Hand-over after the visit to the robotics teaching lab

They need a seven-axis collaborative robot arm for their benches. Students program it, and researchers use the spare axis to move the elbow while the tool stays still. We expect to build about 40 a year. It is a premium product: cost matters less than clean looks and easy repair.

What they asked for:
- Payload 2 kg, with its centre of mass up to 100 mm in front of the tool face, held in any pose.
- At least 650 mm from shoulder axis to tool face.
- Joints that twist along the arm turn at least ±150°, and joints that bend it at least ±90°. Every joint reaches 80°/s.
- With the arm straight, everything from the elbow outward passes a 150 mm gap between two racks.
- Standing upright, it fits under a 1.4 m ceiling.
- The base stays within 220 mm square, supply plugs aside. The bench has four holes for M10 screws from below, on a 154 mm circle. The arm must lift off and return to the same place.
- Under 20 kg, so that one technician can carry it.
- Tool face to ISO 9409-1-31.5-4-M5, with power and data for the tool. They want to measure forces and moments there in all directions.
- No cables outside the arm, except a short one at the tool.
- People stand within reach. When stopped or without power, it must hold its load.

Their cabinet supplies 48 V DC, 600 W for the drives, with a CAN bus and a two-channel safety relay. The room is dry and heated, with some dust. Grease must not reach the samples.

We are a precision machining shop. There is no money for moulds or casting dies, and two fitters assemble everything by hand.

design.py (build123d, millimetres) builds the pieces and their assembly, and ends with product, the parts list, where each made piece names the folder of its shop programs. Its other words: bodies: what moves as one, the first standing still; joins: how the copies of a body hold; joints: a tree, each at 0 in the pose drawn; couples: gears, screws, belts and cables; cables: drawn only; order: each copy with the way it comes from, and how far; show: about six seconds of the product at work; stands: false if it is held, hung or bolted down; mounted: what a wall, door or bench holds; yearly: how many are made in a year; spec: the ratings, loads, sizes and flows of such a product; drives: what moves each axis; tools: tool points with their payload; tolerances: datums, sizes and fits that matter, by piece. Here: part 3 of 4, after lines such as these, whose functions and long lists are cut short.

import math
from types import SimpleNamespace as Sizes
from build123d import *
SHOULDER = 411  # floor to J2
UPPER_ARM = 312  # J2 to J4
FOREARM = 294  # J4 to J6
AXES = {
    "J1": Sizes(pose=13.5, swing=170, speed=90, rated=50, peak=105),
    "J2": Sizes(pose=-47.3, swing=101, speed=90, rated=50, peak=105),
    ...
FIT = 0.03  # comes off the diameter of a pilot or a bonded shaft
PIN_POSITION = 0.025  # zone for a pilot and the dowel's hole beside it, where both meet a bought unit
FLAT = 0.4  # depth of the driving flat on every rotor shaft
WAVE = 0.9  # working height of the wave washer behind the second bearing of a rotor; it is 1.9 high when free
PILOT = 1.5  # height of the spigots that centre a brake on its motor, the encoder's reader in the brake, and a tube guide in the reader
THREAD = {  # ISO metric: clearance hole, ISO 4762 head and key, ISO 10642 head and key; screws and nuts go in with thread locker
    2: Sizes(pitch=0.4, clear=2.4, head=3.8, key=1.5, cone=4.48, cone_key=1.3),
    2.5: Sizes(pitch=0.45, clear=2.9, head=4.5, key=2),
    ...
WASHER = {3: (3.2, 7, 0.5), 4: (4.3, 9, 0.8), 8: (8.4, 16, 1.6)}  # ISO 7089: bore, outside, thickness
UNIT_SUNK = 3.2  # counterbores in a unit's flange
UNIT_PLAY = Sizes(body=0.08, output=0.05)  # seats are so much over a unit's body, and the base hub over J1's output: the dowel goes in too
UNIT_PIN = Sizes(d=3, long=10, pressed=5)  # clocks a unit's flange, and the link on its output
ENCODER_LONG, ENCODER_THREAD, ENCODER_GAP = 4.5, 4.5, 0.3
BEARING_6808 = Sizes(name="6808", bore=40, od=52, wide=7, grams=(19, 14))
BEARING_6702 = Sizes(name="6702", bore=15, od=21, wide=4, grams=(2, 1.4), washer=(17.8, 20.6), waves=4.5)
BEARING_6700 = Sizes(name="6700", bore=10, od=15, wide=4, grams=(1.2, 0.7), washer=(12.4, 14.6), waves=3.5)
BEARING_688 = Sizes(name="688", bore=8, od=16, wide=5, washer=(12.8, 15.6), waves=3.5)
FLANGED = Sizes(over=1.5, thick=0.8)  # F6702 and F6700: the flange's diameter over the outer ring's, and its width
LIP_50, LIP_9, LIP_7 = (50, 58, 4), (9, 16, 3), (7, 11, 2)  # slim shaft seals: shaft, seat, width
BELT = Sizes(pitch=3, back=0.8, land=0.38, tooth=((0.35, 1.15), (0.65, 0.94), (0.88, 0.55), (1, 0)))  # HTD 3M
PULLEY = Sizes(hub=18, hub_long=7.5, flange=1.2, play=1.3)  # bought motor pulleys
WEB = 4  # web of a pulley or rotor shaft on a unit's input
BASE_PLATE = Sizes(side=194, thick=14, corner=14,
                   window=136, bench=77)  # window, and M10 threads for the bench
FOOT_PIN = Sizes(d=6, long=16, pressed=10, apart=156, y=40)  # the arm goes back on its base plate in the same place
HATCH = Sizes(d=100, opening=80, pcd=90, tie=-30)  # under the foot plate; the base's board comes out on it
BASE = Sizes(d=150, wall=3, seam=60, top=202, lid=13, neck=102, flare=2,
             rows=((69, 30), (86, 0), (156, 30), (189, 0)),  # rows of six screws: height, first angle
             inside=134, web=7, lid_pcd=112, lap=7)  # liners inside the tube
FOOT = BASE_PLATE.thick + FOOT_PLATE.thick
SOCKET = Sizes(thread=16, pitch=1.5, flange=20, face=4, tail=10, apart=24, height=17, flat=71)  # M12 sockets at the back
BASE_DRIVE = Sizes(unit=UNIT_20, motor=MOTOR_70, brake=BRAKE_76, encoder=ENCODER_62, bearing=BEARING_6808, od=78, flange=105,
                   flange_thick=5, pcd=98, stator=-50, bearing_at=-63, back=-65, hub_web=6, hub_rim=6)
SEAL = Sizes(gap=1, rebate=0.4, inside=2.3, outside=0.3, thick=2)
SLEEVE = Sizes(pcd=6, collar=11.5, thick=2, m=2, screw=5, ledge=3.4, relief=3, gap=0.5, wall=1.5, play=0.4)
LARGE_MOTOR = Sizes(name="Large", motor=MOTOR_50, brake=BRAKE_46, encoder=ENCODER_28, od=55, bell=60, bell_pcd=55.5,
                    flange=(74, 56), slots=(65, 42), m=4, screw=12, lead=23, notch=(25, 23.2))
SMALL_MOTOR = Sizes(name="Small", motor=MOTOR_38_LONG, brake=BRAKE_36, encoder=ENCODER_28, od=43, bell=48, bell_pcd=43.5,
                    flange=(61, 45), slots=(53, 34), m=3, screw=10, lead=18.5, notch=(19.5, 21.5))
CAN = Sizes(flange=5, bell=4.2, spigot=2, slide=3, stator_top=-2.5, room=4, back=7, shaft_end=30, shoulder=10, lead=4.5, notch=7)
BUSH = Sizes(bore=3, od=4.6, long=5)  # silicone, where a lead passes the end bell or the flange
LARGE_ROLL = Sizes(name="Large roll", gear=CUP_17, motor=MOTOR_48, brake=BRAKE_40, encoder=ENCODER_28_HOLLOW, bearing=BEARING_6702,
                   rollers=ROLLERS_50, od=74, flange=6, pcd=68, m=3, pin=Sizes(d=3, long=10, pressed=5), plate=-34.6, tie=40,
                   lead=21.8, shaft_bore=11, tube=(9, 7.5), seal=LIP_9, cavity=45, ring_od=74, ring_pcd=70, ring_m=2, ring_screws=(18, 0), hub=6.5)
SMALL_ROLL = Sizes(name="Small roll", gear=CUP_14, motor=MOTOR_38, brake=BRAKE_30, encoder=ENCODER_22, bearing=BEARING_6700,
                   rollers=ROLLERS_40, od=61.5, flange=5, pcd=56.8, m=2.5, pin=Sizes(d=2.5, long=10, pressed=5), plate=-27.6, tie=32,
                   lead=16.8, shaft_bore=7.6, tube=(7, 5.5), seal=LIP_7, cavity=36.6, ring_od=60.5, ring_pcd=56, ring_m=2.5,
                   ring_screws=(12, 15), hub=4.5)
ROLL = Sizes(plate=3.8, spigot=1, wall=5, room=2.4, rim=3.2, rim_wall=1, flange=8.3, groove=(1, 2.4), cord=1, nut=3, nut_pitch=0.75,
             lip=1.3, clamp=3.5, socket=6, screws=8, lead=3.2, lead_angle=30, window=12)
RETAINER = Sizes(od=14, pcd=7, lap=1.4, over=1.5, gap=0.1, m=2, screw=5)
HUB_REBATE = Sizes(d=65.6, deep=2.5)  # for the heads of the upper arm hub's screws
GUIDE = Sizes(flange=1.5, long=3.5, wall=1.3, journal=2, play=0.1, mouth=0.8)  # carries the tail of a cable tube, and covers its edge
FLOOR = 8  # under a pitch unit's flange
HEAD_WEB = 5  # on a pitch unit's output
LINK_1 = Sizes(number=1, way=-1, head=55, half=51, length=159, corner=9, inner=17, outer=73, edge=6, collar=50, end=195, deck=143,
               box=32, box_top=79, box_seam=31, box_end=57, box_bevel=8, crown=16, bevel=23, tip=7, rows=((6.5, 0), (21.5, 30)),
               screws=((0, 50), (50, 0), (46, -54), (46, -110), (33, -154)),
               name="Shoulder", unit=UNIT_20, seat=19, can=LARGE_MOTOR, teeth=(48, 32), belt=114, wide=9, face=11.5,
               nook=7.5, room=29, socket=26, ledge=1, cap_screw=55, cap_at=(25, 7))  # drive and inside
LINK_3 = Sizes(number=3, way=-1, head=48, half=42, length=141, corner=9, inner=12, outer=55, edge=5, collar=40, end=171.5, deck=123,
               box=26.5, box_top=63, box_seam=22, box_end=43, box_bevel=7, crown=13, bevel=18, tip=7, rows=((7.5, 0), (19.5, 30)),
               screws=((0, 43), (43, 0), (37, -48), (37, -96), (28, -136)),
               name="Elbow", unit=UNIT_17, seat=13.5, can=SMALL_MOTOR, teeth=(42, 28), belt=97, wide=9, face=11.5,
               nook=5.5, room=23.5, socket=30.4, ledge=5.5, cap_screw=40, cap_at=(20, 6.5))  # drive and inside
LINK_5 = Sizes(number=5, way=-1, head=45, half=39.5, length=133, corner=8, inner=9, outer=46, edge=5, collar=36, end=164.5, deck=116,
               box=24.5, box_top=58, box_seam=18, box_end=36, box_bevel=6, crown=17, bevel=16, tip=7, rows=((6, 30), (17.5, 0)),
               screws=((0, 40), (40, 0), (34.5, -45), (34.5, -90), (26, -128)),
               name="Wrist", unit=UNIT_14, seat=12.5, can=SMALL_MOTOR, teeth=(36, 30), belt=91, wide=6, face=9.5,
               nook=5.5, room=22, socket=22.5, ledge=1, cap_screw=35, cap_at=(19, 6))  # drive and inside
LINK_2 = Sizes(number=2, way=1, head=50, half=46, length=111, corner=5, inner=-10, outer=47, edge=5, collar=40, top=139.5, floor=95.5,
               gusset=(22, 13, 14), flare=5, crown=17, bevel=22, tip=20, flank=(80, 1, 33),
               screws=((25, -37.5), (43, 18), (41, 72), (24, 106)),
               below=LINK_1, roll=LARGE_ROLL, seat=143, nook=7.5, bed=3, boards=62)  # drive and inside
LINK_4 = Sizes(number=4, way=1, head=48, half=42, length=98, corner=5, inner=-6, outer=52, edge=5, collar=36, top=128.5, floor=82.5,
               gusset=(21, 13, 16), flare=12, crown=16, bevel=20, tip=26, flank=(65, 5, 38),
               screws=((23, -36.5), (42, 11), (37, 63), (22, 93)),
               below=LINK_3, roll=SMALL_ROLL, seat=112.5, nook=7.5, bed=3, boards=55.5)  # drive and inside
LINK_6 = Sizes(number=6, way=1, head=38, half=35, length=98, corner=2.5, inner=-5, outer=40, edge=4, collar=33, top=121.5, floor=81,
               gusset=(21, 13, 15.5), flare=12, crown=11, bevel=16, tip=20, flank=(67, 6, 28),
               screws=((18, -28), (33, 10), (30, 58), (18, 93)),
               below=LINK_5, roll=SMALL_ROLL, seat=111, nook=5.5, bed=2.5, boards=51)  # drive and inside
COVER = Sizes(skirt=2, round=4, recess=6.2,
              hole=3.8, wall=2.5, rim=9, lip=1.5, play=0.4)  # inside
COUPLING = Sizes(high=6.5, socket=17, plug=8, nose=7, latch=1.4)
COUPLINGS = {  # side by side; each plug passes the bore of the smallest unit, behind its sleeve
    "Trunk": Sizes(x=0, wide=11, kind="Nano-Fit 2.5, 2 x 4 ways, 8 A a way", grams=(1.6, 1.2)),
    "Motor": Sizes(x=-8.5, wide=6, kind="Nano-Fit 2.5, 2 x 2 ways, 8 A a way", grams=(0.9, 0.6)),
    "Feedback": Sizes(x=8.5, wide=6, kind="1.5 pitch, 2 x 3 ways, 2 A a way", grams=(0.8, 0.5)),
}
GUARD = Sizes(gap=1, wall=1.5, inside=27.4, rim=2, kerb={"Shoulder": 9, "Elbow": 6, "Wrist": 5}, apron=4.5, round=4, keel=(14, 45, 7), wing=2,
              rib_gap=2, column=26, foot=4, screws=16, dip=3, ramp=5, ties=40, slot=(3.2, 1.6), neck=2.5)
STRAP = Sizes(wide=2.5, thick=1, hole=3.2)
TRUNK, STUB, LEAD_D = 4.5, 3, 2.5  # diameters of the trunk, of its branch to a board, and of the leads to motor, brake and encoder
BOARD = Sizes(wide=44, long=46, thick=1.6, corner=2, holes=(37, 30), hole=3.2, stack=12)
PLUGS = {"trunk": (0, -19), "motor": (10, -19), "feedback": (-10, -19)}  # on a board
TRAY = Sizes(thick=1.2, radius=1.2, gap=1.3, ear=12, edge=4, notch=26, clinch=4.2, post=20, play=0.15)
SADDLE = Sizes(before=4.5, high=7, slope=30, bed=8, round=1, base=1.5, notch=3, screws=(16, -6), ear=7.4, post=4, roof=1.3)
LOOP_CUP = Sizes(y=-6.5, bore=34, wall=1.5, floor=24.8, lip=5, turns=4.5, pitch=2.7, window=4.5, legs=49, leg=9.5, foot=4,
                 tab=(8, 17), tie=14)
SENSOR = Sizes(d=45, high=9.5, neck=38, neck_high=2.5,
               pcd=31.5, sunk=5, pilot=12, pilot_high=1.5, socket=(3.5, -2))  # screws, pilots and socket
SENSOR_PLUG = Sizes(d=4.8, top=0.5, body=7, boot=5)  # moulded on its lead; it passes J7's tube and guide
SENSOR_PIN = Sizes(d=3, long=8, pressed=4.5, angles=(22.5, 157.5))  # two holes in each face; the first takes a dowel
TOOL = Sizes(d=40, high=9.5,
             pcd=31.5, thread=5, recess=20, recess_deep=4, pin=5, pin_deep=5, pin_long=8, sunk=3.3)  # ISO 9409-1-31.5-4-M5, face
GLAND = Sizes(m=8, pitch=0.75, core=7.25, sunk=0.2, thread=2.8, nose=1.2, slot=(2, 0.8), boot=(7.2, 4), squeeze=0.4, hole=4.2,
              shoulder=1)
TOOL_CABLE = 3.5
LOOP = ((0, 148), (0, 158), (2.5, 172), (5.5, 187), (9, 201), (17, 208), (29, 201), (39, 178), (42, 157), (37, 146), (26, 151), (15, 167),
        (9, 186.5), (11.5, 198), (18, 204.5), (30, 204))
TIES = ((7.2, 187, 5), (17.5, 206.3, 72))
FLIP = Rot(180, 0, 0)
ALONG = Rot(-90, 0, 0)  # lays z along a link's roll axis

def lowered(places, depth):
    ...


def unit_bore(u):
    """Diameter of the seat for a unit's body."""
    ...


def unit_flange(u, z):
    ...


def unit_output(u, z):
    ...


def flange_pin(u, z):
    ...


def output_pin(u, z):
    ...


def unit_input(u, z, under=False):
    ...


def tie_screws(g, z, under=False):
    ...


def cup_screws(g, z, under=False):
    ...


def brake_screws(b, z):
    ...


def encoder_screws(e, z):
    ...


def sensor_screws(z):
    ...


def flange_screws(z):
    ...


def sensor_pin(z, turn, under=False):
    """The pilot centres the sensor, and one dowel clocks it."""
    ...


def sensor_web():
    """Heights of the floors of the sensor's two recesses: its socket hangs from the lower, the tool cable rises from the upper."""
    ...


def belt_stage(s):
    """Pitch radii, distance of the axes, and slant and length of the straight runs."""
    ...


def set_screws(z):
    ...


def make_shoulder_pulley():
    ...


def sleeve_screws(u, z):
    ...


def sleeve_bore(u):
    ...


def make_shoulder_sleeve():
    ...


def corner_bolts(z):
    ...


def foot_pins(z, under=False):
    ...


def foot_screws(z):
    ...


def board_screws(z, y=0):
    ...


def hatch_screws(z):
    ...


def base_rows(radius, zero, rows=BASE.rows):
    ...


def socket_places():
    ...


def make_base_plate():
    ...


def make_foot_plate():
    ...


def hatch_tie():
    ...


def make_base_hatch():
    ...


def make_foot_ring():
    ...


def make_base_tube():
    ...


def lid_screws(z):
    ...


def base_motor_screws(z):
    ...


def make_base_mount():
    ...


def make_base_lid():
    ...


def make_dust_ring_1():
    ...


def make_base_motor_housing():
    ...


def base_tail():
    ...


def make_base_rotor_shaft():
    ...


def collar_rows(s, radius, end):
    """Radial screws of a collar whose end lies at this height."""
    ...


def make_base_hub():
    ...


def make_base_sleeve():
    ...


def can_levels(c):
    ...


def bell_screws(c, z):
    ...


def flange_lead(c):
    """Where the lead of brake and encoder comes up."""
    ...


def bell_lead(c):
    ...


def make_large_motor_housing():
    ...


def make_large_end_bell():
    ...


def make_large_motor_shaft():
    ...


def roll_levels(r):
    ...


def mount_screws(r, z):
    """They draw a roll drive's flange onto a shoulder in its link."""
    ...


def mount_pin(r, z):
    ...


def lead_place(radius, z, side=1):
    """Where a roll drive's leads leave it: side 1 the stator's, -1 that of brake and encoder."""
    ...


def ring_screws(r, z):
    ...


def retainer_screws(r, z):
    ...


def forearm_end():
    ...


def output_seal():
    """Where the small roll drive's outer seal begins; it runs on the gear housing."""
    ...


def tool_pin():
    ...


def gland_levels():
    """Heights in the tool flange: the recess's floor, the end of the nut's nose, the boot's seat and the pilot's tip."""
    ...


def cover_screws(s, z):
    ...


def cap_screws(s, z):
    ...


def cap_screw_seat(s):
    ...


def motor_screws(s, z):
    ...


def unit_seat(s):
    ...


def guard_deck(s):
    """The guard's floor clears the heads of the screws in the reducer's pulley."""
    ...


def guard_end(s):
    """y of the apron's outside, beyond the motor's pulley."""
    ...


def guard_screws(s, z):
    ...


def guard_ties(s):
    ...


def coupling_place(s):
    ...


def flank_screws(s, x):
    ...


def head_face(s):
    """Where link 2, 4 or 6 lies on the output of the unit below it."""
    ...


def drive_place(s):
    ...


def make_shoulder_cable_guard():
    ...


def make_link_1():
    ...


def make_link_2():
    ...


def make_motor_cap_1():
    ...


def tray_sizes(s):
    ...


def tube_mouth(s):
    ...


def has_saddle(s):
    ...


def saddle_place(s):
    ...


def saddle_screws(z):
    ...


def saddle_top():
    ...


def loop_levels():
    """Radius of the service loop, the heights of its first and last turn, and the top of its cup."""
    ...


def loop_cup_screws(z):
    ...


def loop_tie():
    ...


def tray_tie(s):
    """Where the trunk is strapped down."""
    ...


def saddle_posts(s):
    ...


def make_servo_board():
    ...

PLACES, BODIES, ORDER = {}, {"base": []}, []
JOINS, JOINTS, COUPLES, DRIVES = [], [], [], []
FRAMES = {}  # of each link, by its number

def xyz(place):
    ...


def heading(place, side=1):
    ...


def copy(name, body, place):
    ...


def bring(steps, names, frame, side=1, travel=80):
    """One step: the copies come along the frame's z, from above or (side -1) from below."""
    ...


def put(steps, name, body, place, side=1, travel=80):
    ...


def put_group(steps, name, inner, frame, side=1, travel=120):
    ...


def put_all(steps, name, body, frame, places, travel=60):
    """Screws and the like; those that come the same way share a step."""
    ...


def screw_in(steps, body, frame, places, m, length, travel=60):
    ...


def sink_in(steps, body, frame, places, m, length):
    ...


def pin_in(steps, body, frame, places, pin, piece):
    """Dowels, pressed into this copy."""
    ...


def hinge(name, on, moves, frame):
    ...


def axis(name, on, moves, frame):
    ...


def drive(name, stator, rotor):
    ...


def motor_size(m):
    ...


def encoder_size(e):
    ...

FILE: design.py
def put_bearing(steps, b, fixed, turning, place, side, shaft, flanged=False):
    """Its inner ring is a press fit on the shaft; the outer ring slides into its seat."""
    name = f"Bearing {'F' if flanged else ''}{b.name}"
    rings = [copy(f"{name} outer ring", fixed, place), copy(f"{name} inner ring", turning, place)]
    bring(steps, rings, place, side)
    JOINS.append([rings[1], shaft, "press"])


def seal_name(sizes):
    return "Shaft seal {}x{}x{}".format(*sizes)


def put_unit(steps, u, name, bodies, seat, output, spin, mount):
    """A hollow unit with its flange screws and dowels; bodies: of its housing, output and input."""
    pin_in(steps, bodies[0], seat, flange_pin(u, 0), UNIT_PIN, mount)
    parts = [copy(f"Reducer {u.size} {part}", body, place)
             for part, body, place in zip(("housing", "output", "input shaft"), bodies, (seat, output, spin))]
    bring(steps, parts, seat)
    screw_in(steps, bodies[0], seat, unit_flange(u, u.flange - UNIT_SUNK), 3, 10, 30)
    pin_in(steps, bodies[1], output, output_pin(u, u.out), UNIT_PIN, parts[1])
    COUPLES.append({"follows": bodies[2], "drive": name, "ratio": -u.ratio, "between": [parts[2], parts[1]], "unit": True})


def put_tail(steps, d, fixed, turning, back, spin, shaft, guide=None):
    """Brake and encoder on the back of a motor; spin is that place on the rotor. A tube guide shares the encoder's screws."""
    b, e, down = d.brake, d.encoder, Pos(0, 0, -d.brake.long)
    brake = [copy(f"Brake {b.od} body", fixed, back), copy(f"Brake {b.od} hub", turning, spin)]
    bring(steps, brake, back, -1, 30)
    screw_in(steps, fixed, back, brake_screws(b, b.grip - b.long), b.m, b.long, 30)
    encoder = [copy(f"Encoder {encoder_size(e)} reader", fixed, back * down), copy(f"Encoder {encoder_size(e)} ring", turning, spin * down)]
    bring(steps, encoder, back, -1, 20)
    if guide:
        put(steps, guide, fixed, back * down * Pos(0, 0, -ENCODER_LONG), -1, 20)
        screw_in(steps, fixed, back * down, encoder_screws(e, -ENCODER_LONG - GUIDE.flange), 2, 10, 20)
    else:
        screw_in(steps, fixed, back * down, encoder_screws(e, e.sunk - ENCODER_LONG), 2, 5, 20)
    JOINS.extend([[brake[1], shaft, "glue"], [encoder[1], shaft, "glue"]])


def put_seal(steps, s, body, place, seat):
    """Self-adhesive below; the collar above slides on its PTFE face."""
    JOINS.append([put(steps, f"Dust ring {s.number}", body, place * Pos(0, 0, -SEAL.rebate)), seat, "glue"])


def put_sleeve(steps, name, u, body, seat, travel):
    put(steps, f"{name} sleeve", body, seat, travel=travel)
    screw_in(steps, body, seat, sleeve_screws(u, SLEEVE.thick), SLEEVE.m, SLEEVE.screw)


def put_board(steps, body, place):
    return put(steps, "Servo board", body, place)


def tie_on(steps, name, body, place, *held):
    strap = copy(name, body, place)
    steps.append({"put": [strap], "in_place": "tied"})
    JOINS.extend([strap, piece, "tie"] for piece in held)

def build_base():
    d, u, rotor = BASE_DRIVE, BASE_DRIVE.unit, "J1 rotor"
    floor, foot, seat = Pos(), Pos(0, 0, FOOT), Pos(0, 0, BASE.top)
    plate, out = Pos(0, 0, BASE_PLATE.thick), seat * Rot(0, 0, AXES["J1"].pose)
    axis("J1", "base", "link 1", seat)
    hinge(rotor, "base", rotor, seat)
    pin_in(ORDER, "base", floor, foot_pins(BASE_PLATE.thick), FOOT_PIN, put(ORDER, "Base plate", "base", floor))

    stand = []
    put(stand, "Foot plate", "base", plate)
    put(stand, "Foot ring", "base", foot)
    screw_in(stand, "base", plate, foot_screws(4.5), 4, 14)
    for name, place in zip(("Power socket", "Signal socket"), socket_places()):
        put(stand, name, "base", foot * place, travel=20)
    put(stand, "Base tube", "base", Pos(0, 0, BASE.seam))
    sink_in(stand, "base", floor, base_rows(BASE.d / 2, 0, BASE.rows[:2]), 4, 8)

    core, spinning, winding = [], [], []
    put_unit(core, u, "J1", ("base", "link 1", rotor), seat, out, seat, put(core, "Base mount", "base", seat))
    shaft = put(spinning, "Base rotor shaft", rotor, seat)
    magnets = put(spinning, f"Rotor {motor_size(d.motor)}", rotor, seat * Pos(0, 0, d.stator), -1)
    put_group(core, "J1 rotor", spinning, seat, -1)
    screw_in(core, rotor, seat, unit_input(u, u.low - WEB, under=True), 3, 8)
    housing = put(winding, "Base motor housing", "base", seat)
    stator = put(winding, f"Stator {motor_size(d.motor)}", "base", seat * Pos(0, 0, d.stator))
    put_group(core, "J1 stator", winding, seat, -1)
    screw_in(core, "base", seat, base_motor_screws(-BASE.web - d.flange_thick), 4, 10)
    put_bearing(core, d.bearing, "base", rotor, seat * Pos(0, 0, d.bearing_at), -1, shaft)  # with the input shaft's far end on the anvil
    put_tail(core, d, "base", rotor, seat * Pos(0, 0, d.back), seat * Pos(0, 0, d.back), shaft)
    lid = put(core, "Base lid", "base", seat)
    screw_in(core, "base", seat, lid_screws(-BASE.web), 3, 12)
    put_seal(core, LINK_1, "base", seat * Pos(0, 0, BASE.lid), lid)
    put(core, "Base hub", "link 1", out)
    screw_in(core, "link 1", out, unit_output(u, u.out + d.hub_web), u.out_m, 10)
    put_sleeve(core, "Base", u, "link 1", out * Pos(0, 0, u.out + d.hub_web), 140)
    put_group(stand, "J1 drive", core, seat)
    sink_in(stand, "base", floor, base_rows(BASE.d / 2, 0, BASE.rows[2:]), 4, 8)

    carrier, under = [], plate * Pos(0, 0, -TRAY.thick)  # the board is plugged outside, on the slack of its leads, and goes in last
    hatch = put(carrier, "Base hatch", "base", under)
    JOINS.extend([post, hatch, "press"] for post in put_all(carrier, "Clinch standoff M3x20", "base", under, board_screws(0)))
    put_board(carrier, "base", BASE_BOARD)
    screw_in(carrier, "base", BASE_BOARD, board_screws(BOARD.thick), 3, 6)
    tie_on(carrier, "Trunk strap", "base", under * hatch_tie(), hatch)
    put_group(stand, "base board", carrier, floor, -1, 50)
    screw_in(stand, "base", under, hatch_screws(0), 3, 6)
    put_group(ORDER, "foot", stand, floor)
    put_all(ORDER, "Washer M8", "base", floor, corner_bolts(FOOT))
    put_all(ORDER, "Corner bolt", "base", floor, corner_bolts(FOOT + WASHER[8][2]))
    JOINS.extend([[magnets, shaft, "glue"], [stator, housing, "glue"]])
    drive("J1", stator, magnets)


def motor_frame(s):
    return FRAMES[s.number] * Pos(0, -belt_stage(s).apart, s.seat + FLOOR)


def coupling_frame(s):
    return FRAMES[s.number] * coupling_place(s)


def build_pitch_motor(s, name, body, turn, pulley_at):
    c, z, steps, rotor = s.can, can_levels(s.can), [], f"{name} rotor"
    fixed = motor_frame(s)
    spin, spinning, front = fixed * Rot(0, 0, turn), [], []
    hinge(rotor, body, rotor, fixed)
    housing = put(steps, f"{c.name} motor housing", body, fixed)
    JOINS.append([put(steps, "Lead bush", body, fixed * flange_lead(c), travel=10), housing, "press"])
    put(steps, f"Wave washer {BEARING_688.od}", body, fixed * Pos(0, 0, z.rear_bearing - WAVE))
    stator = put(steps, f"Stator {motor_size(c.motor)}", body, fixed * Pos(0, 0, z.stator))
    shaft = put(spinning, f"{c.name} motor shaft", rotor, spin)
    magnets = put(spinning, f"Rotor {motor_size(c.motor)}", rotor, spin * Pos(0, 0, z.stator), -1)
    for height, side in ((z.rear_bearing, -1), (z.front_bearing, 1)):
        put_bearing(spinning, BEARING_688, body, rotor, fixed * Pos(0, 0, height), side, shaft)
    put_group(steps, rotor, spinning, fixed)
    bell = put(front, f"{c.name} end bell", body, fixed)
    JOINS.append([put(front, "Lead bush", body, fixed * bell_lead(c), travel=10), bell, "press"])
    put_group(steps, f"{name} end bell", front, fixed)
    screw_in(steps, body, fixed, bell_screws(c, z.top), 2.5, 8)
    put_tail(steps, c, body, rotor, fixed * Pos(0, 0, z.back), spin * Pos(0, 0, z.back), shaft)
    place = spin * Pos(0, 0, pulley_at)
    pulley = put(steps, f"Motor pulley {s.teeth[1]}", rotor, place)
    on_flat, on_round = set_screws(PULLEY.hub_long / 2)
    proud = (PULLEY.hub - BEARING_688.bore + FIT) / 2 - 4
    put_all(steps, "Set screw M4x4", rotor, place, lowered([on_flat], proud + FLAT) + lowered([on_round], proud), 30)
    JOINS.extend([[magnets, shaft, "glue"], [stator, housing, "glue"]])
    drive(name, stator, magnets)
    return steps, pulley


def build_pitch_link(s, upper):
    """Link 1, 3 or 5 with its drive, built aside and set on the hub below."""
    name, body, u, b, steps = f"J{upper.number}", f"link {s.number}", s.unit, belt_stage(s), []
    frame, spinner, floor = FRAMES[s.number], f"J{upper.number} input", s.seat + FLOOR
    pulley_at = s.seat + u.depth + 1
    # each pulley is turned so that a groove meets the belt's first tooth on it
    first = -math.degrees(b.slant) + 180 / s.teeth[0]
    second = -math.degrees(b.slant + (BELT.pitch / 2 - b.run) % BELT.pitch / b.second)
    axis(name, body, f"link {upper.number}", SHAFTS[name])
    hinge(spinner, body, spinner, SHAFTS[name])
    link = put(steps, f"Link {s.number}", body, frame)
    spin, seat = frame * Rot(0, 0, first), unit_seat(s)
    put_unit(steps, u, name, (body, f"link {upper.number}", spinner), frame * seat, FRAMES[upper.number] * Pos(0, 0, -s.seat), spin * seat, link)
    middle = pulley_at + s.face / 2
    motor, small = build_pitch_motor(s, name, body, second, middle - floor - PULLEY.hub_long - PULLEY.flange - (s.wide + PULLEY.play) / 2)
    put_group(steps, f"{name} motor", motor, frame)
    put_all(steps, f"Washer M{s.can.m}", body, frame, motor_screws(s, floor + CAN.flange))
    screw_in(steps, body, frame, motor_screws(s, floor + CAN.flange + WASHER[s.can.m][2]), s.can.m, s.can.screw)
    large = put(steps, f"{s.name} pulley", spinner, spin * Pos(0, 0, pulley_at))
    screw_in(steps, spinner, spin, unit_input(u, s.seat - u.low + WEB), 3, 8)
    belt = copy(f"{s.name} belt", body, frame * Rot(0, 0, -90) * Pos(0, 0, middle))
    steps.append({"put": [belt], "in_place": "wound"})  # slipped on with the motor slid inward, which is then drawn back and tightened
    capped = []  # the cap goes on last, and so comes off with motor and belt in place
    cap = put(capped, f"Motor cap {s.number}", body, frame)
    JOINS.extend([insert, cap, "press"] for insert in put_all(capped, "Insert M3x4", body, frame, cap_screws(s, -s.box_seam), 10))
    put_group(steps, f"cap {s.number}", capped, frame, -1, 40)
    screw_in(steps, body, frame, cap_screws(s, cap_screw_seat(s)), 3, s.cap_screw, 120)
    COUPLES.append({"follows": f"{name} rotor", "drive": spinner, "between": [small, large], "belt": belt})
    put_group(ORDER, f"link {s.number}", steps, frame * ALONG, travel=60)
    rows = collar_rows(s, s.collar, -s.end)
    sink_in(ORDER, body, frame * ALONG, rows[:6], 3, 8)
    sink_in(ORDER, body, frame * ALONG, rows[6:], 3, 6 if s is LINK_3 else 8)  # short of J3's bearing


def build_guard(s):
    """The guard centres itself on the sleeve's tail, once the upper link's plugs have come through."""
    body, frame = f"link {s.number}", FRAMES[s.number]
    guard, sockets = put(ORDER, f"{s.name} cable guard", body, frame), []
    screw_in(ORDER, body, frame, guard_screws(s, s.seat + FLOOR + GUARD.foot), 3, 8)
    for name, pair in COUPLINGS.items():
        halves = [copy(f"{name} coupling {half}", body, coupling_frame(s) * Pos(pair.x, 0, 0)) for half in ("socket", "plug")]
        bring(ORDER, halves, frame, travel=30)
        sockets.append(halves[0])
    tie_on(ORDER, "Coupling strap", body, coupling_frame(s), guard, *sockets)
    for place in guard_ties(s):
        tie_on(ORDER, "Bundle strap", body, frame * place, guard)


def roll_frame(s):
    return FRAMES[s.number] * drive_place(s)


def build_roll_drive(s, hub_name, hub_top, hub_screw):
    """Motor and gear housing are built aside and bolted into the link; bearing and output follow, and cover those screws."""
    r, g, z, name = s.roll, s.roll.gear, roll_levels(s.roll), f"J{s.number + 1}"
    body, upper, rotor = f"link {s.number}", f"link {s.number + 1}", f"{name} rotor"
    fixed = roll_frame(s)
    out = fixed * Rot(0, 0, AXES[name].pose)
    steps, spinning, plate, nose, bearing, output = [], [], [], [], [], []
    axis(name, body, upper, fixed)
    hinge(rotor, body, rotor, fixed)
    housing = put(steps, f"{r.name} housing", body, fixed)
    stator = put(steps, f"Stator {motor_size(r.motor)}", body, fixed * Pos(0, 0, z.stator), -1)
    shaft = put(spinning, f"{r.name} shaft", rotor, fixed)
    magnets = put(spinning, f"Rotor {motor_size(r.motor)}", rotor, fixed * Pos(0, 0, z.stator), -1)
    put_bearing(spinning, r.bearing, body, rotor, fixed * Pos(0, 0, z.lower_bearing), -1, shaft)
    put_bearing(steps, r.bearing, body, rotor, fixed * Pos(0, 0, z.upper_bearing), 1, shaft, flanged=True)
    put(steps, f"{r.name} bearing retainer", body, fixed)
    sink_in(steps, body, fixed, retainer_screws(r, z.retainer_top), RETAINER.m, RETAINER.screw)
    put_group(steps, rotor, spinning, fixed, -1)  # with the locating bearing's inner ring on the anvil
    back = fixed * Pos(0, 0, r.plate)
    put(plate, f"{r.name} end plate", body, fixed)
    put(plate, f"Wave washer {r.bearing.od}", body, back, travel=30)
    put_group(steps, f"{name} end plate", plate, fixed, -1)
    gears = [copy(f"Gear set {g.size} circular spline", body, fixed), copy(f"Gear set {g.size} wave generator", rotor, fixed)]
    bring(steps, gears, fixed)
    JOINS.append([put(steps, seal_name(r.seal), rotor, fixed * Pos(0, 0, z.tube_seal)), gears[1], "press"])
    put(nose, f"{r.name} gear housing", body, fixed)
    nose.append({"put": [copy(f"O-ring {g.od - 2 * ROLL.cord}x{ROLL.cord}", body, fixed * Pos(0, 0, sum(ROLL.groove) / 2))],
                 "from": heading(fixed, -1), "travel": 10})
    put_group(steps, f"{name} gear housing", nose, fixed)
    sink_in(steps, body, fixed, tie_screws(g, r.plate, under=True), 3, r.tie)
    put_tail(steps, r, body, rotor, back, back, shaft, f"{r.name} tube guide")
    pin_in(ORDER, body, fixed, mount_pin(r, z.mount), r.pin, f"Link {s.number}-1")
    put_group(ORDER, f"{name} drive", steps, fixed)
    screw_in(ORDER, body, fixed, mount_screws(r, -g.width), r.m, 2 * r.flange)
    bearing_ring = put(bearing, f"{r.name} bearing ring", upper, out)
    races = [copy(f"Crossed roller bearing {r.rollers.bore} {part}", on, fixed * Pos(0, 0, z.rollers))
             for part, on in (("outer ring", upper), ("inner ring", body))]
    bring(bearing, races, fixed)
    if r is SMALL_ROLL:  # the large drive's bearing has seals of its own
        JOINS.append([put(bearing, seal_name(LIP_50), upper, out * Pos(0, 0, output_seal()), -1), bearing_ring, "press"])
    put_group(ORDER, f"{name} bearing", bearing, fixed)
    put(ORDER, f"{r.name} ring nut", body, fixed * Pos(0, 0, z.nut))
    clamp = put(output, f"{r.name} clamp ring", upper, out)
    tube = put(output, f"{r.name} cable tube", upper, out, -1)
    cup = put(output, f"Gear set {g.size} flexspline", upper, out)
    put(output, hub_name, upper, out)
    screw_in(output, upper, out, cup_screws(g, z.clamp, under=True), g.m, 2 * g.m + 2, 90)
    put_group(ORDER, f"{name} output", output, fixed)
    screw_in(ORDER, upper, out, ring_screws(r, hub_top), r.ring_m, hub_screw)
    JOINS.extend([[magnets, shaft, "glue"], [stator, housing, "glue"], [gears[1], shaft, "glue"], [tube, clamp, "glue"],
                  [races[0], bearing_ring, "press"]])
    COUPLES.append({"follows": rotor, "drive": name, "ratio": -g.ratio, "between": [gears[1], cup], "unit": True})
    drive(name, stator, magnets)


def board_frame(s, storey):
    """Storey 0 drives the pitch joint below the link, storey 1 the roll joint above it."""
    return FRAMES[s.number] * Pos(0, s.boards, tray_sizes(s).under + TRAY.post + storey * (BOARD.thick + BOARD.stack))


def build_roll_link(s, *hub):
    """Link 2, 4 or 6 goes on the unit's output, and then takes its roll drive and boards."""
    body, frame, u, t, web = f"link {s.number}", FRAMES[s.number], s.below.unit, tray_sizes(s), head_face(s) + HEAD_WEB
    put(ORDER, f"Link {s.number}", body, frame, travel=30)
    screw_in(ORDER, body, frame, unit_output(u, web), u.out_m, 10)
    put_sleeve(ORDER, s.below.name, u, body, frame * Pos(0, 0, web), 120)
    build_guard(s.below)
    build_roll_drive(s, *hub)
    stack = []
    bracket = put(stack, f"Tray {s.number}", body, frame)
    nuts = put_all(stack, "Clinch nut M3", body, frame, [place * FLIP for place in flank_screws(s, t.side - TRAY.thick)], 10)
    posts = put_all(stack, "Clinch standoff M3x20", body, frame, board_screws(t.under, s.boards))
    holder = bracket
    if has_saddle(s):
        posts += put_all(stack, f"Clinch standoff M3x{SADDLE.post}", body, frame, saddle_posts(s))
        holder = put(stack, "Trunk saddle", body, frame * saddle_place(s), travel=30)
        screw_in(stack, body, frame * saddle_place(s), saddle_screws(saddle_top()), 3, 5)
    JOINS.extend([name, bracket, "press"] for name in nuts + posts)
    tie_on(stack, "Trunk strap", body, frame * tray_tie(s), holder)
    put_board(stack, body, board_frame(s, 0))
    put_all(stack, "Standoff", body, board_frame(s, 0), board_screws(BOARD.thick))
    put_board(stack, body, board_frame(s, 1))
    screw_in(stack, body, board_frame(s, 1), board_screws(BOARD.thick), 3, 6)
    put_group(ORDER, f"boards {s.number}", stack, frame, travel=70)
    sink_in(ORDER, body, frame, flank_screws(s, s.half), 3, 12)


def build_tip():
    """The sensor is plugged outside, on slack that then goes back into the service loop; flange, boot and nut go on over its tool cable."""
    sensor, head, z = TIP * Pos(0, 0, roll_levels(SMALL_ROLL).hub_top), FRAMES[6], gland_levels()
    pin_in(ORDER, "link 7", sensor, sensor_pin(0, 0), SENSOR_PIN, "Tool adapter-1")
    bring(ORDER, [copy(name, "link 7", sensor) for name in ("Force sensor", "Sensor plug")], sensor)
    screw_in(ORDER, "link 7", sensor, sensor_screws(SENSOR.high - SENSOR.sunk), 2.5, 8)
    cup = put(ORDER, "Loop cup", "link 6", head, travel=40)
    screw_in(ORDER, "link 6", head, loop_cup_screws(head_face(LINK_6) + HEAD_WEB + LOOP_CUP.foot), 3, 8)
    tie_on(ORDER, "Lead strap", "link 6", head * loop_tie(), cup)
    face, tool = sensor * Pos(0, 0, SENSOR.high), []
    flange = put(tool, "Tool flange", "link 7", face)
    pin_in(tool, "link 7", face, sensor_pin(0, 180, under=True), SENSOR_PIN, flange)
    JOINS.append([put(tool, "Tool pin", "link 7", face * tool_pin() * Pos(0, 0, -TOOL.pin_deep), travel=20), flange, "press"])
    put_group(ORDER, "tool flange", tool, face, travel=40)
    screw_in(ORDER, "link 7", face, flange_screws(TOOL.high - TOOL.sunk), 3, 10)
    put(ORDER, "Cable boot", "link 7", face * Pos(0, 0, z.seat), travel=20)
    put(ORDER, "Gland nut", "link 7", face * Pos(0, 0, z.nut), travel=20)
    ORDER.append({"put": [copy("Cable tie", "link 7", WRIST * Pos(x, 0, high) * Rot(0, lean, 0)) for x, high, lean in TIES], "in_place": "tied"})


def build_covers():
    for s in (LINK_1, LINK_2, LINK_3, LINK_4, LINK_5, LINK_6):
        rim = FRAMES[s.number] * Pos(0, 0, s.outer)
        put(ORDER, f"Cover {s.number}", f"link {s.number}", rim, travel=30)
        screw_in(ORDER, f"link {s.number}", rim, cover_screws(s, COVER.skirt), 3, 8, 30)


SHAFTS = {}  # the pitch axes
TURNED = Rot(0, 0, 180)
joint = Pos()
for number, length, facing in ((1, SHOULDER, Pos()), (3, UPPER_ARM, TURNED), (5, FOREARM, Pos())):
    joint *= Rot(0, 0, AXES[f"J{number}"].pose) * Pos(0, 0, length)
    FRAMES[number] = joint * facing * Rot(90, 0, 0)
    SHAFTS[f"J{number + 1}"] = joint * ALONG
    joint *= Rot(0, AXES[f"J{number + 1}"].pose, 0)
    FRAMES[number + 1] = joint * facing * TURNED * Rot(90, 0, 0)
WRIST = joint * Rot(0, 0, AXES["J7"].pose)
TIP = WRIST * Pos(0, 0, LINK_6.seat)
BASE_BOARD = Pos(0, 0, BASE_PLATE.thick - TRAY.thick + TRAY.post)

build_base()
build_pitch_link(LINK_1, LINK_2)
build_roll_link(LINK_2, "Upper arm hub", roll_levels(LARGE_ROLL).hub_top - HUB_REBATE.deep, 8)
put_seal(ORDER, LINK_3, "link 2", FRAMES[2] * Pos(0, LINK_2.top, 0) * ALONG, "Link 2-1")
build_pitch_link(LINK_3, LINK_4)
build_roll_link(LINK_4, "Forearm hub", forearm_end() + LINK_5.socket, 25)
put_seal(ORDER, LINK_5, "link 4", FRAMES[4] * Pos(0, LINK_4.top, 0) * ALONG, "Link 4-1")
build_pitch_link(LINK_5, LINK_6)
build_roll_link(LINK_6, "Tool adapter", roll_levels(SMALL_ROLL).hub_top, 8)
build_tip()
build_covers()


# ================================================================== cables, inside
# Each is a bundle of loose PTFE cores in a braid, so that it twists with the joints. Motors and links come off with their plugs on;
# only the trunk's socket beyond a roll drive's tube is fitted after threading.
CABLES = []
BEND = 3.2  # radius of a bend, in diameters


def on(body, frame, *points):
    return [(body, (frame * Pos(*point)).position) for point in points]


def stop(body, point, way):
    return [body, [round(value, 2) for value in point], [round(value, 4) for value in way.normalized()]]


def rounded(d, points):
    """Straight from point to point, with every corner rounded."""
    through = [stop(points[0][0], points[0][1], points[1][1] - points[0][1])]
    for (_, before), (body, corner), (_, after) in zip(points, points[1:], points[2:]):
        come, go = corner - before, after - corner
        cut = min(BEND * d * math.tan(math.radians(come.get_angle(go)) / 2), come.length - 0.1, go.length - 0.1)
        if cut < 0.5:
            through.append(stop(body, corner, come + go))
        else:
            through += [stop(body, corner - come.normalized() * cut, come), stop(body, corner + go.normalized() * cut, go)]
    return through + [stop(points[-1][0], points[-1][1], points[-1][1] - points[-2][1])]


def lay(d, through):
    CABLES.append({"d": d, "finish": "black rubber", "through": through})


def cable(d, points):
    lay(d, rounded(d, points))


def plug(name, shift=0, out=0):
    """On a board: where a lead enters its plug."""
    # the crimped housings on the leads' ends are not drawn
    x, y = PLUGS[name]
    return x + shift, y + math.copysign(out, y), BOARD.thick + 2.5


def at_coupling(s, d, x, side):
    """Along the guard and under a strap toward the coupling, into its socket (side -1) or its plug."""
    lying, end = GUARD.dip + d / 2, (COUPLING.socket + COUPLING.plug) / 2
    return on(f"link {s.number}", coupling_frame(s), (x, side * (GUARD.ties / 2 + 2), lying), (x, side * end, lying))


def sleeve_spot(s, x):
    """Where a cable enters a pitch sleeve: the trunk (x = 0) at its far side, the leads beside it."""
    return (math.copysign(3.4, x), -0.6) if x else (0, (sleeve_bore(s.unit) - TRUNK) / 2)


def through_pitch(upper, d, x, height):
    """From the coupling through the sleeve, and up to this height in the upper link."""
    s, (across, along) = upper.below, sleeve_spot(upper.below, x)
    return (at_coupling(s, d, x, 1)[::-1]
            + on(f"link {s.number}", FRAMES[s.number], (across, along, guard_deck(s) + 5), (across, along, s.seat + s.unit.depth - 5))
            + on(f"link {upper.number}", FRAMES[upper.number], (-across, -along, head_face(upper) - 12), (-across, -along, height)))


def through_collar(s):
    """Up the roll axis, through the opening into the pocket, and round the guard's apron onto its floor."""
    opening = -(s.length + s.deck) / 2 - 1
    return on(f"link {s.number}", FRAMES[s.number], (0, s.socket / 2 - s.end, 0), (0, opening, 0), (0, opening, s.seat + FLOOR + 3),
              (0, guard_end(s) - 10, guard_deck(s) + 3.2))


def under_boards(s):
    """y of the boards' edge, and the height of the gap between the lower board and the head's web."""
    return s.boards - BOARD.long / 2, (head_face(s) + HEAD_WEB + tray_sizes(s).under + TRAY.post) / 2 - 0.5


def on_tray(s, *points):
    """Points counted from the trunk's middle under its strap."""
    return on(f"link {s.number}", FRAMES[s.number] * tray_tie(s) * Pos(0, 0, TRUNK / 2), *points)


def into_tube(s):
    """From the strap onto the roll axis: down the saddle's slope, or up from the tray."""
    body, frame = f"link {s.number}", FRAMES[s.number]
    if has_saddle(s):
        bend = on_tray(s, (0, (saddle_place(s).position.Z + SADDLE.high) / math.sin(math.radians(SADDLE.slope)), 0))
    else:
        bend = on_tray(s, (0, 4.5, 0)) + on(body, frame, (0, tube_mouth(s) + 2.5, 0))
    return on_tray(s, (0, 0, 0)) + bend + on(body, frame, (0, tube_mouth(s) + 12, 0))


def on_hatch(*points):
    return on("base", Pos(HATCH.tie, 0, BASE_PLATE.thick + TRUNK / 2), *points)


def wire_base():
    """All leads to the hatch rise in bows, so that it can be drawn out by 100 mm."""
    d, seat, side = BASE_DRIVE, Pos(0, 0, BASE.top), BASE.inside / 2 - 14
    for place, size, x, bow in zip(socket_places(), (4, STUB), (1.2, -1.8), (88, 80)):
        across = place.position.X
        cable(size, on("base", Pos(0, 0, FOOT) * place, (0, 0, -SOCKET.tail), (0, 0, -SOCKET.tail - 15))
              + on("base", Pos(0, 0, BASE_PLATE.thick), (across, 52, bow)) + on_hatch((x, 20, bow), (x, 20, 0), (x, 4, 0)))
    cable(STUB, on_hatch((3, -4, 0), (3, -17, 0), (3, -24, 16), (3, -44, 22)) + on("base", BASE_BOARD, plug("trunk", 0, 25), plug("trunk")))
    for size, name, start, z in ((4, "motor", d.motor.od / 2 - 2, d.stator + d.motor.stack + 4),
                                 (LEAD_D, "feedback", -d.encoder.od / 2, d.back - d.brake.long - LEAD_D / 2)):
        x = math.copysign(side, start)
        cable(size, on("base", seat, (start, 0, z), (x, 0, z), (x, 0, base_tail() - 15))
              + on("base", BASE_BOARD, (x, 36, 62), (x, 36, 30), (x, -30, 30), (0.8 * x, -48, plug(name)[2]), plug(name, 0, 29), plug(name)))


def wire_pitch(upper, lower):
    """The trunk from the strap below to that on the upper link's tray, and the leads of the pitch motor between them."""
    s, (edge, gap), web = upper.below, under_boards(upper), head_face(upper) + HEAD_WEB
    body, c, z, motor = f"link {s.number}", s.can, can_levels(s.can), motor_frame(s)
    if lower:
        start = into_tube(lower)
    else:
        start = (on_hatch((0, 4, 0), (0, -22, 0), (0, -30, 42), (68, -34, 46), (68, 0, 50))
                 + on("base", Pos(0, 0, BASE.top), (0, 0, base_tail() - 42), (0, 0, base_tail())))
    cable(TRUNK, start + through_collar(s) + at_coupling(s, TRUNK, 0, -1))
    if has_saddle(upper):
        down = on_tray(upper, (0, -16, 0))
    else:
        down = on(f"link {upper.number}", FRAMES[upper.number], (0, edge + 6, gap)) + on_tray(upper, (0, -7, 0))
    cable(TRUNK, through_pitch(upper, TRUNK, 0, web + s.unit.out_m + 6.5) + down + on_tray(upper, (0, 0, 0)))
    high, beyond, y = guard_deck(s) + 2 - s.seat - FLOOR, guard_end(s) + belt_stage(s).apart - 4, bell_lead(c).position.Y
    rim, seam, x = c.encoder.od / 2 / math.sqrt(2), z.back - c.brake.long - LEAD_D / 2, COUPLINGS["Motor"].x
    cable(LEAD_D, on(body, motor, (0, y, 0), (0, y, z.top + 3), (x / 2, min(y, beyond), z.top + 10), (x, min(y, beyond), high))
          + at_coupling(s, LEAD_D, x, -1))
    x = COUPLINGS["Feedback"].x
    cable(LEAD_D, on(body, motor, (rim, -rim, seam), (c.lead, -c.lead, seam), (c.lead, -c.lead, z.top + 1), (x, beyond, high - 13), (x, beyond, high))
          + at_coupling(s, LEAD_D, x, -1))
    for name in ("motor", "feedback"):
        cable(LEAD_D, through_pitch(upper, LEAD_D, COUPLINGS[name.title()].x, tray_sizes(upper).under + TRAY.post + plug(name)[2])
              + on(f"link {upper.number}", board_frame(upper, 0), plug(name, 0, 6), plug(name)))


def wire_roll(s):
    """The trunk's branch to each board, from a crimped splice in heat-shrink at the strap; and the leads of the roll motor."""
    r, body, frame, (edge, gap) = s.roll, f"link {s.number}", FRAMES[s.number], under_boards(s)
    for storey, side in enumerate((1, -1)):
        x, (_, y, z) = side * (BOARD.wide / 2 + 4.5), plug("trunk", 0, 15)
        cable(STUB, on_tray(s, (side * 3, -3, 0)) + on(body, board_frame(s, 0), (x, -8, -9))
              + on(body, board_frame(s, storey), (x - side * 3, y, z), (0, y, z), plug("trunk")))
    back = r.plate - r.brake.long
    for name, side, radius, end in (("motor", 1, r.lead, roll_levels(r).plate_top + 0.5),
                                    ("feedback", -1, (r.encoder.od + LEAD_D) / 2 + 0.3, back - 0.5)):
        x, height = plug(name)[0], -lead_place(radius, 0, side).position.Y
        cable(LEAD_D, on(body, board_frame(s, 1), plug(name), plug(name, 0, 21))
              + on(body, frame, (x, edge - 17, gap + 3), (x, edge + 8, gap), (side * 12, s.seat + back - 20, height + 2))
              + [(body, (roll_frame(s) * lead_place(radius, along, side)).position) for along in (back - 8, end)])

def wire_tip():
    """One lead passes J7: from the trunk's last splice to a strap on the cup, round the service loop, and up the tube into the sensor's plug.
    Between strap and plug 0.6 m are free to twist, which is under 300 degrees a metre. The tool cable starts at the sensor's far side."""
    s, c, z, (edge, gap), head = LINK_6, LOOP_CUP, loop_levels(), under_boards(LINK_6), FRAMES[6]
    sensor, lane = s.seat + roll_levels(SMALL_ROLL).hub_top, z.radius - 1.5  # the lanes pass inside the boards' standoffs
    way_in = on_tray(s, (-3, -6, 0)) + on("link 6", head, (-lane, edge + 10, gap - 4), (-lane, edge + 1, gap),
                                          (-z.radius, c.y + c.tab[1] + 4, z.first), (-z.radius, c.y, z.first))
    turns = []
    for k in range(1, round(4 * c.turns)):
        place = head * Pos(0, c.y, z.first + k * c.pitch / 4) * Rot(0, 0, 180 + 90 * k) * Pos(z.radius, 0, 0)
        turns.append(stop("link 6", place.position, (place * Pos(0, math.tau * z.radius, c.pitch)).position - place.position))
    way_out = (on("link 6", head, (z.radius, c.y, z.last), (z.radius, edge - 16, z.last), (lane, edge - 16, gap + 2), (lane, edge + 5, gap - 0.5),
                  (lane, edge + 18, 3.5), (0, tube_mouth(s) - 5, 0), (0, tube_mouth(s) + 12, 0))
               + on("link 7", WRIST, (0, 0, sensor - SENSOR_PLUG.body - SENSOR_PLUG.boot)))
    lay(LEAD_D, rounded(LEAD_D, way_in) + turns + rounded(LEAD_D, way_out))
    points = [point for _, point in on("link 7", WRIST, (0, 0, sensor + sensor_web()[1]), *((x, 0, high) for x, high in LOOP))]
    lay(TOOL_CABLE, [stop("link 7", point, after - before) for before, point, after in zip(points[:1] + points, points, points[1:] + points[-1:])])


wire_base()
for lower, upper in ((None, LINK_2), (LINK_2, LINK_4), (LINK_4, LINK_6)):
    wire_pitch(upper, lower)
    wire_roll(upper)
wire_tip()


# ================================================================== the list of pieces
def made(name, material, finish):
    PIECES[name] = {"folder": name.lower().replace(" ", "_"), "material": material, "finish": finish}


def bought(name, what, material, finish, grams, **more):
    PIECES[name] = {"bought": what, "material": material, "finish": finish, "grams": grams, **more}


def tapped(places, m, depth):
    return [{"male": False, "d": m, "pitch": THREAD[m].pitch, "from": xyz(place), "to": xyz(place * Pos(0, 0, -depth))} for place in places]


def round_thread(male, d, pitch, low, high):
    return {"male": male, "d": d, "pitch": pitch, "from": [0, 0, low], "to": [0, 0, high]}


PIECES = {}
ALUMINIUM, HARD_ALUMINIUM, SATIN, BLACK = "aluminium 6061-T6", "aluminium 7075-T6", "anodised aluminium", "black anodised"
for name in ("Base plate", "Foot plate", "Foot ring", "Base tube", "Base lid", *(f"Link {n}" for n in range(1, 7))):
    made(name, ALUMINIUM, SATIN)
for name in ("Base mount", "Base motor housing", "Base hub"):
    made(name, ALUMINIUM, "aluminium")
for name in ("Base rotor shaft", "Upper arm hub", "Forearm hub"):
    made(name, HARD_ALUMINIUM, "aluminium")
for name in (*(f"Cover {n}" for n in range(1, 7)), *(f"Motor cap {n}" for n in (1, 3, 5))):
    made(name, "PA12", "silver paint")
made("Tool adapter", HARD_ALUMINIUM, BLACK)
made("Tool flange", ALUMINIUM, BLACK)
made("Gland nut", "brass C360", "brass")
PIECES["Tool flange"]["threads"] = [round_thread(False, GLAND.m, GLAND.pitch, gland_levels().nut, gland_levels().floor)]
PIECES["Gland nut"]["threads"] = [round_thread(True, GLAND.m, GLAND.pitch, GLAND.nose, GLAND.nose + GLAND.thread)]
for name in ("Trunk saddle", "Loop cup"):
    made(name, "PA12", "white plastic")
for name in ("Base", "Shoulder", "Elbow", "Wrist"):
    made(f"{name} sleeve", "acetal (POM)", "white plastic")
for name in ("Base hatch", *(f"Tray {n}" for n in (2, 4, 6))):
    made(name, "galvanised steel DX51D", "zinc steel")
made("Servo board", "FR4", "green")
for c in (LARGE_MOTOR, SMALL_MOTOR):
    made(f"{c.name} motor housing", ALUMINIUM, "aluminium")
    made(f"{c.name} end bell", ALUMINIUM, "aluminium")
    made(f"{c.name} motor shaft", "steel C45", "steel")
for r in (LARGE_ROLL, SMALL_ROLL):
    g, nut = r.gear, roll_levels(r).nut
    made(f"{r.name} housing", ALUMINIUM, "aluminium")
    made(f"{r.name} end plate", ALUMINIUM, "aluminium")
    made(f"{r.name} shaft", "steel C45", "steel")
    made(f"{r.name} bearing retainer", "steel C45", "steel")
    made(f"{r.name} gear housing", HARD_ALUMINIUM, SATIN if r is SMALL_ROLL else "aluminium")
    made(f"{r.name} bearing ring", HARD_ALUMINIUM, BLACK)
    made(f"{r.name} ring nut", "steel C45", "steel")
    made(f"{r.name} clamp ring", "steel C45", "steel")
    made(f"{r.name} cable tube", "stainless steel 304", "stainless steel")
    made(f"{r.name} tube guide", "acetal (POM)", "white plastic")
    PIECES[f"{r.name} gear housing"]["threads"] = [round_thread(True, r.rollers.bore, ROLL.nut_pitch, nut, nut + ROLL.nut)]
    PIECES[f"{r.name} ring nut"]["threads"] = [round_thread(False, r.rollers.bore, ROLL.nut_pitch, 0, ROLL.nut)]
    what = f"strain wave reducer, cup component set {g.size}, high torque, hollow, {g.ratio} to 1, {g.torque} N m"
    for part, material, grams in zip(("circular spline", "flexspline", "wave generator"), ("cast iron", "alloy steel", "bearing steel"), g.grams):
        bought(f"Gear set {g.size} {part}", what, material, "steel", grams)
    what = f"crossed roller bearing {r.rollers.bore} x {r.rollers.od} x {r.rollers.wide}, {r.rollers.kind}"
    for part, grams in zip(("outer ring", "inner ring"), r.rollers.grams):
        bought(f"Crossed roller bearing {r.rollers.bore} {part}", what, "bearing steel", "ground steel", grams)
    cord = f"{g.od - 2 * ROLL.cord}x{ROLL.cord}"
    PIECES[f"O-ring {cord}"] = {"bought": f"ORING {cord}", "material": "rubber NBR"}
for s in (LINK_1, LINK_3, LINK_5):
    u = s.unit
    made(f"{s.name} pulley", HARD_ALUMINIUM, "aluminium")
    made(f"{s.name} cable guard", "PA12", "white plastic")
    what = f"strain wave reducer, hollow unit {u.size}, high torque, {u.ratio} to 1, {u.torque} N m, bore {u.bore}"
    bought(f"Reducer {u.size} housing", what, "alloy steel", "blackened steel", u.grams[0])
    bought(f"Reducer {u.size} output", what, "bearing steel", "bright steel", u.grams[1], threads=tapped(unit_output(u, u.out), u.out_m, 6))
    bought(f"Reducer {u.size} input shaft", what, "alloy steel", "bright steel", u.grams[2],
           threads=tapped(unit_input(u, u.low, under=True), 3, WEB + 1))
    bought(f"{s.name} belt", f"timing belt HTD 3M, {s.wide} wide, endless, {s.belt * BELT.pitch} long, {s.belt} teeth", "rubber", "black rubber",
           round(s.belt * s.wide / 150), flexible=True)
    bought(f"Motor pulley {s.teeth[1]}", f"timing pulley HTD 3M, {s.teeth[1]} teeth, {s.wide} mm belt, bore 8", "aluminium 6061", "aluminium", 22,
           threads=tapped(set_screws(PULLEY.hub_long / 2), 4, (PULLEY.hub - BEARING_688.bore) / 2))
    made(f"Dust ring {s.number}", "foam", "black rubber")
for d in (BASE_DRIVE, LARGE_MOTOR, SMALL_MOTOR, LARGE_ROLL, SMALL_ROLL):
    m, b, e = d.motor, d.brake, d.encoder
    what = f"frameless torque motor {m.od} x {m.stack}, bore {m.bore}, {m.torque} N m, 48 V"
    bought(f"Stator {motor_size(m)}", what, "laminated silicon steel with copper windings", "copper", m.grams[0])
    bought(f"Rotor {motor_size(m)}", what, "steel ring with neodymium magnets", "nickel", m.grams[1])
    what = f"spring-applied brake {b.torque} N m, 24 V, bore {b.bore}, {b.od} x {b.long}, centring {b.pilot} H7"
    bought(f"Brake {b.od} body", what, "mild steel S235", "zinc steel", b.grams[0],
           threads=tapped(encoder_screws(e, PILOT - b.long), 2, ENCODER_THREAD))
    bought(f"Brake {b.od} hub", what, "steel", "steel", b.grams[1])
    what = f"magnetic encoder ring and reader {e.od}, bore {e.bore}, absolute 17 bit multi-turn, 5 V"
    bought(f"Encoder {encoder_size(e)} reader", what, "PBT-GF30", "black plastic", e.grams[0])
    bought(f"Encoder {encoder_size(e)} ring", what, "steel", "nickel", e.grams[1])
for b in (BEARING_6808, BEARING_6702, BEARING_6700):
    for part, grams in zip(("outer ring", "inner ring"), b.grams):
        bought(f"Bearing {b.name} {part}", f"ball bearing {b.name}-2RS, {b.bore} x {b.od} x {b.wide}", "bearing steel", "ground steel", grams)
for b in (BEARING_6702, BEARING_6700):
    what = f"flanged ball bearing F{b.name}-2RS, {b.bore} x {b.od} x {b.wide}, flange {b.od + FLANGED.over} x {FLANGED.thick}"
    bought(f"Bearing F{b.name} outer ring", what, "bearing steel", "ground steel", round(b.grams[0] + 0.3, 1))
    bought(f"Bearing F{b.name} inner ring", what, "bearing steel", "ground steel", b.grams[1])
for b in (BEARING_6702, BEARING_6700, BEARING_688):
    what = f"wave spring washer {b.washer[1]} x {b.washer[0]} x 0.2, three turns of {b.waves} waves, crest to crest, 1.9 high when free, 20 N at {WAVE}"
    bought(f"Wave washer {b.od}", what, "spring steel", "bright steel", 0.3, flexible=True)
for sizes, grams in ((LIP_50, 5), (LIP_9, 0.7), (LIP_7, 0.2)):
    bought(seal_name(sizes), "slim rotary shaft seal {} x {} x {}, one lip, type G, nbr".format(*sizes), "rubber NBR", "black rubber", grams)
for pin, grams in ((SMALL_ROLL.pin, 0.38), (SENSOR_PIN, 0.44), (UNIT_PIN, 0.55), (FOOT_PIN, 3.5)):
    bought(f"Dowel {pin.d}x{pin.long}", f"hardened dowel pin {pin.d} m6 x {pin.long}, steel, ISO 8734", "hardened steel, 60 HRC", "ground steel", grams)
for name, what in (("Power socket", "M12 L-coded power socket, 4 + FE, 63 V, 16 A"),
                   ("Signal socket", "M12 A-coded bulkhead socket, 5 ways, 60 V, 4 A a way")):
    bought(name, what, "brass", "nickel", 16, threads=[round_thread(True, SOCKET.thread, SOCKET.pitch, 0, -SOCKET.tail)])
bought("Cable tie", "nylon tie strap 2.2 wide, drawn up and trimmed", "PA6", "white plastic", 0.1)
for name in ("Coupling strap", "Bundle strap", "Trunk strap", "Lead strap"):
    bought(name, f"nylon tie strap {STRAP.wide} wide, drawn up and trimmed", "PA6", "black plastic", 0.2)
for name, pair in COUPLINGS.items():
    for half, grams in zip(("socket", "plug"), pair.grams):
        bought(f"{name} coupling {half}", f"wire-to-wire connector pair {pair.kind}, keyed and latched", "PA6", "black plastic", grams)
bought("Lead bush", f"silicone cable grommet sleeve {BUSH.bore} x {BUSH.od}", "silicone", "grey rubber", 0.1)
bought("Cable boot", "cable gland sealing insert {} x {}, for {} mm cable".format(*GLAND.boot, TOOL_CABLE), "rubber", "black rubber", 0.2)
what = "six-axis force-torque sensor 45 x 9.5, 12 to 60 V, CAN, looped through to a tool cable, with its plug on a torsion-rated lead"
bought("Force sensor", what, "stainless steel", "stainless steel", 70, threads=tapped(flange_screws(SENSOR.high), 3, 6))
bought("Sensor plug", what, "TPU", "black plastic", 0.3)
bought("Standoff", f"male-female hexagon standoff M3 x {BOARD.stack} + 6, 5.5 across flats, brass", "brass", "brass", 2.67,
       threads=[round_thread(True, 3, 0.5, -0.75, -6), round_thread(False, 3, 0.5, BOARD.stack, BOARD.stack - 6)])
for name, standard in (("Bearing 688 outer ring", "BEARING 688"), ("Bearing 688 inner ring", "BEARING 688"), ("Set screw M4x4", "ISO4026 M4x4"),
                       ("Insert M3x4", "INSERT M3x4"), ("Clinch nut M3", "CLINCH M3"), ("Clinch standoff M3x20", "STANDOFF M3x20"),
                       ("Clinch standoff M3x4", "STANDOFF M3x4"), ("Tool pin", f"ISO2338 {TOOL.pin}x{TOOL.pin_long}"),
                       *((f"Washer M{m}", f"ISO7089 M{m}") for m in WASHER)):
    PIECES[name] = {"bought": standard}
PIECES["Tool pin"]["finish"] = "blackened steel"
PIECES["Corner bolt"] = {"bought": "ISO4762 M8x25", "finish": "stainless steel"}
for name in PLACES:
    if name.startswith("Screw"):
        PIECES[name] = {"bought": "ISO4762 " + name.split()[-1], "finish": "blackened steel"}
    if name.startswith("Countersunk"):
        PIECES[name] = {"bought": "ISO10642 " + name.split()[-1], "finish": "stainless steel"}
for r in (LARGE_ROLL, SMALL_ROLL):  # the tie screws clamp the circular spline: property class 10.9, tightened to 1.4 N m
    PIECES[f"Countersunk screw M3x{r.tie}"].update(material="alloy steel 42CrMo4", finish="blackened steel")


def pin_position(mouth, pilot, z):
    """Holds a dowel's hole close to the pilot of this diameter, which lies at z."""
    hole = {"at": xyz(lowered(mouth, 2)[0])}
    return {"features": [{**feature, "position": PIN_POSITION} for feature in ({"at": [0, 0, z], "d": pilot}, hole)]}


u, top = BASE_DRIVE.unit, roll_levels(SMALL_ROLL).hub_top
TOLERANCES = {
    "Base mount": pin_position(flange_pin(u, 0), unit_bore(u), -BASE.web / 2),
    "Base hub": pin_position(output_pin(u, u.out + BASE_DRIVE.hub_web), u.out_d + UNIT_PLAY.output, u.out - 0.3),
    "Tool adapter": pin_position(sensor_pin(top, 180), SENSOR.pilot - FIT, top + SENSOR.pilot_high / 2),
    "Tool flange": pin_position(sensor_pin(0, 180, under=True), SENSOR.pilot - FIT, -SENSOR.pilot_high / 2),
}


def pose(seconds, *angles):
    return {"move": {name: round(angle - a.pose, 1) for (name, a), angle in zip(AXES.items(), angles)}, "seconds": seconds}


def copies(name, piece):
    return [place * piece for place in PLACES[name]]


if __name__ == "__main__":
    assembly = Compound(children=[
        *copies("Base plate", make_base_plate()),  # Base plate
        *copies("Foot plate", make_foot_plate()),  # Foot plate
        *copies("Base hatch", make_base_hatch()),  # Base hatch
        *copies("Servo board", make_servo_board()),  # Servo board
        *copies("Foot ring", make_foot_ring()),  # Foot ring
        *copies("Base tube", make_base_tube()),  # Base tube
        *copies("Base mount", make_base_mount()),  # Base mount
        *copies("Base rotor shaft", make_base_rotor_shaft()),  # Base rotor shaft
        *copies("Base motor housing", make_base_motor_housing()),  # Base motor housing
        *copies("Base lid", make_base_lid()),  # Base lid
        *copies("Dust ring 1", make_dust_ring_1()),  # Dust ring 1
        *copies("Base hub", make_base_hub()),  # Base hub
        *copies("Base sleeve", make_base_sleeve()),  # Base sleeve
        *copies("Link 1", make_link_1()),  # Link 1
        *copies("Motor cap 1", make_motor_cap_1()),  # Motor cap 1
        *copies("Large motor housing", make_large_motor_housing()),  # Large motor housing
        *copies("Large motor shaft", make_large_motor_shaft()),  # Large motor shaft
        *copies("Large end bell", make_large_end_bell()),  # Large end bell
        *copies("Shoulder pulley", make_shoulder_pulley()),  # Shoulder pulley
        *copies("Shoulder cable guard", make_shoulder_cable_guard()),  # Shoulder cable guard
        *copies("Link 2", make_link_2()),  # Link 2
        *copies("Shoulder sleeve", make_shoulder_sleeve()),  # Shoulder sleeve
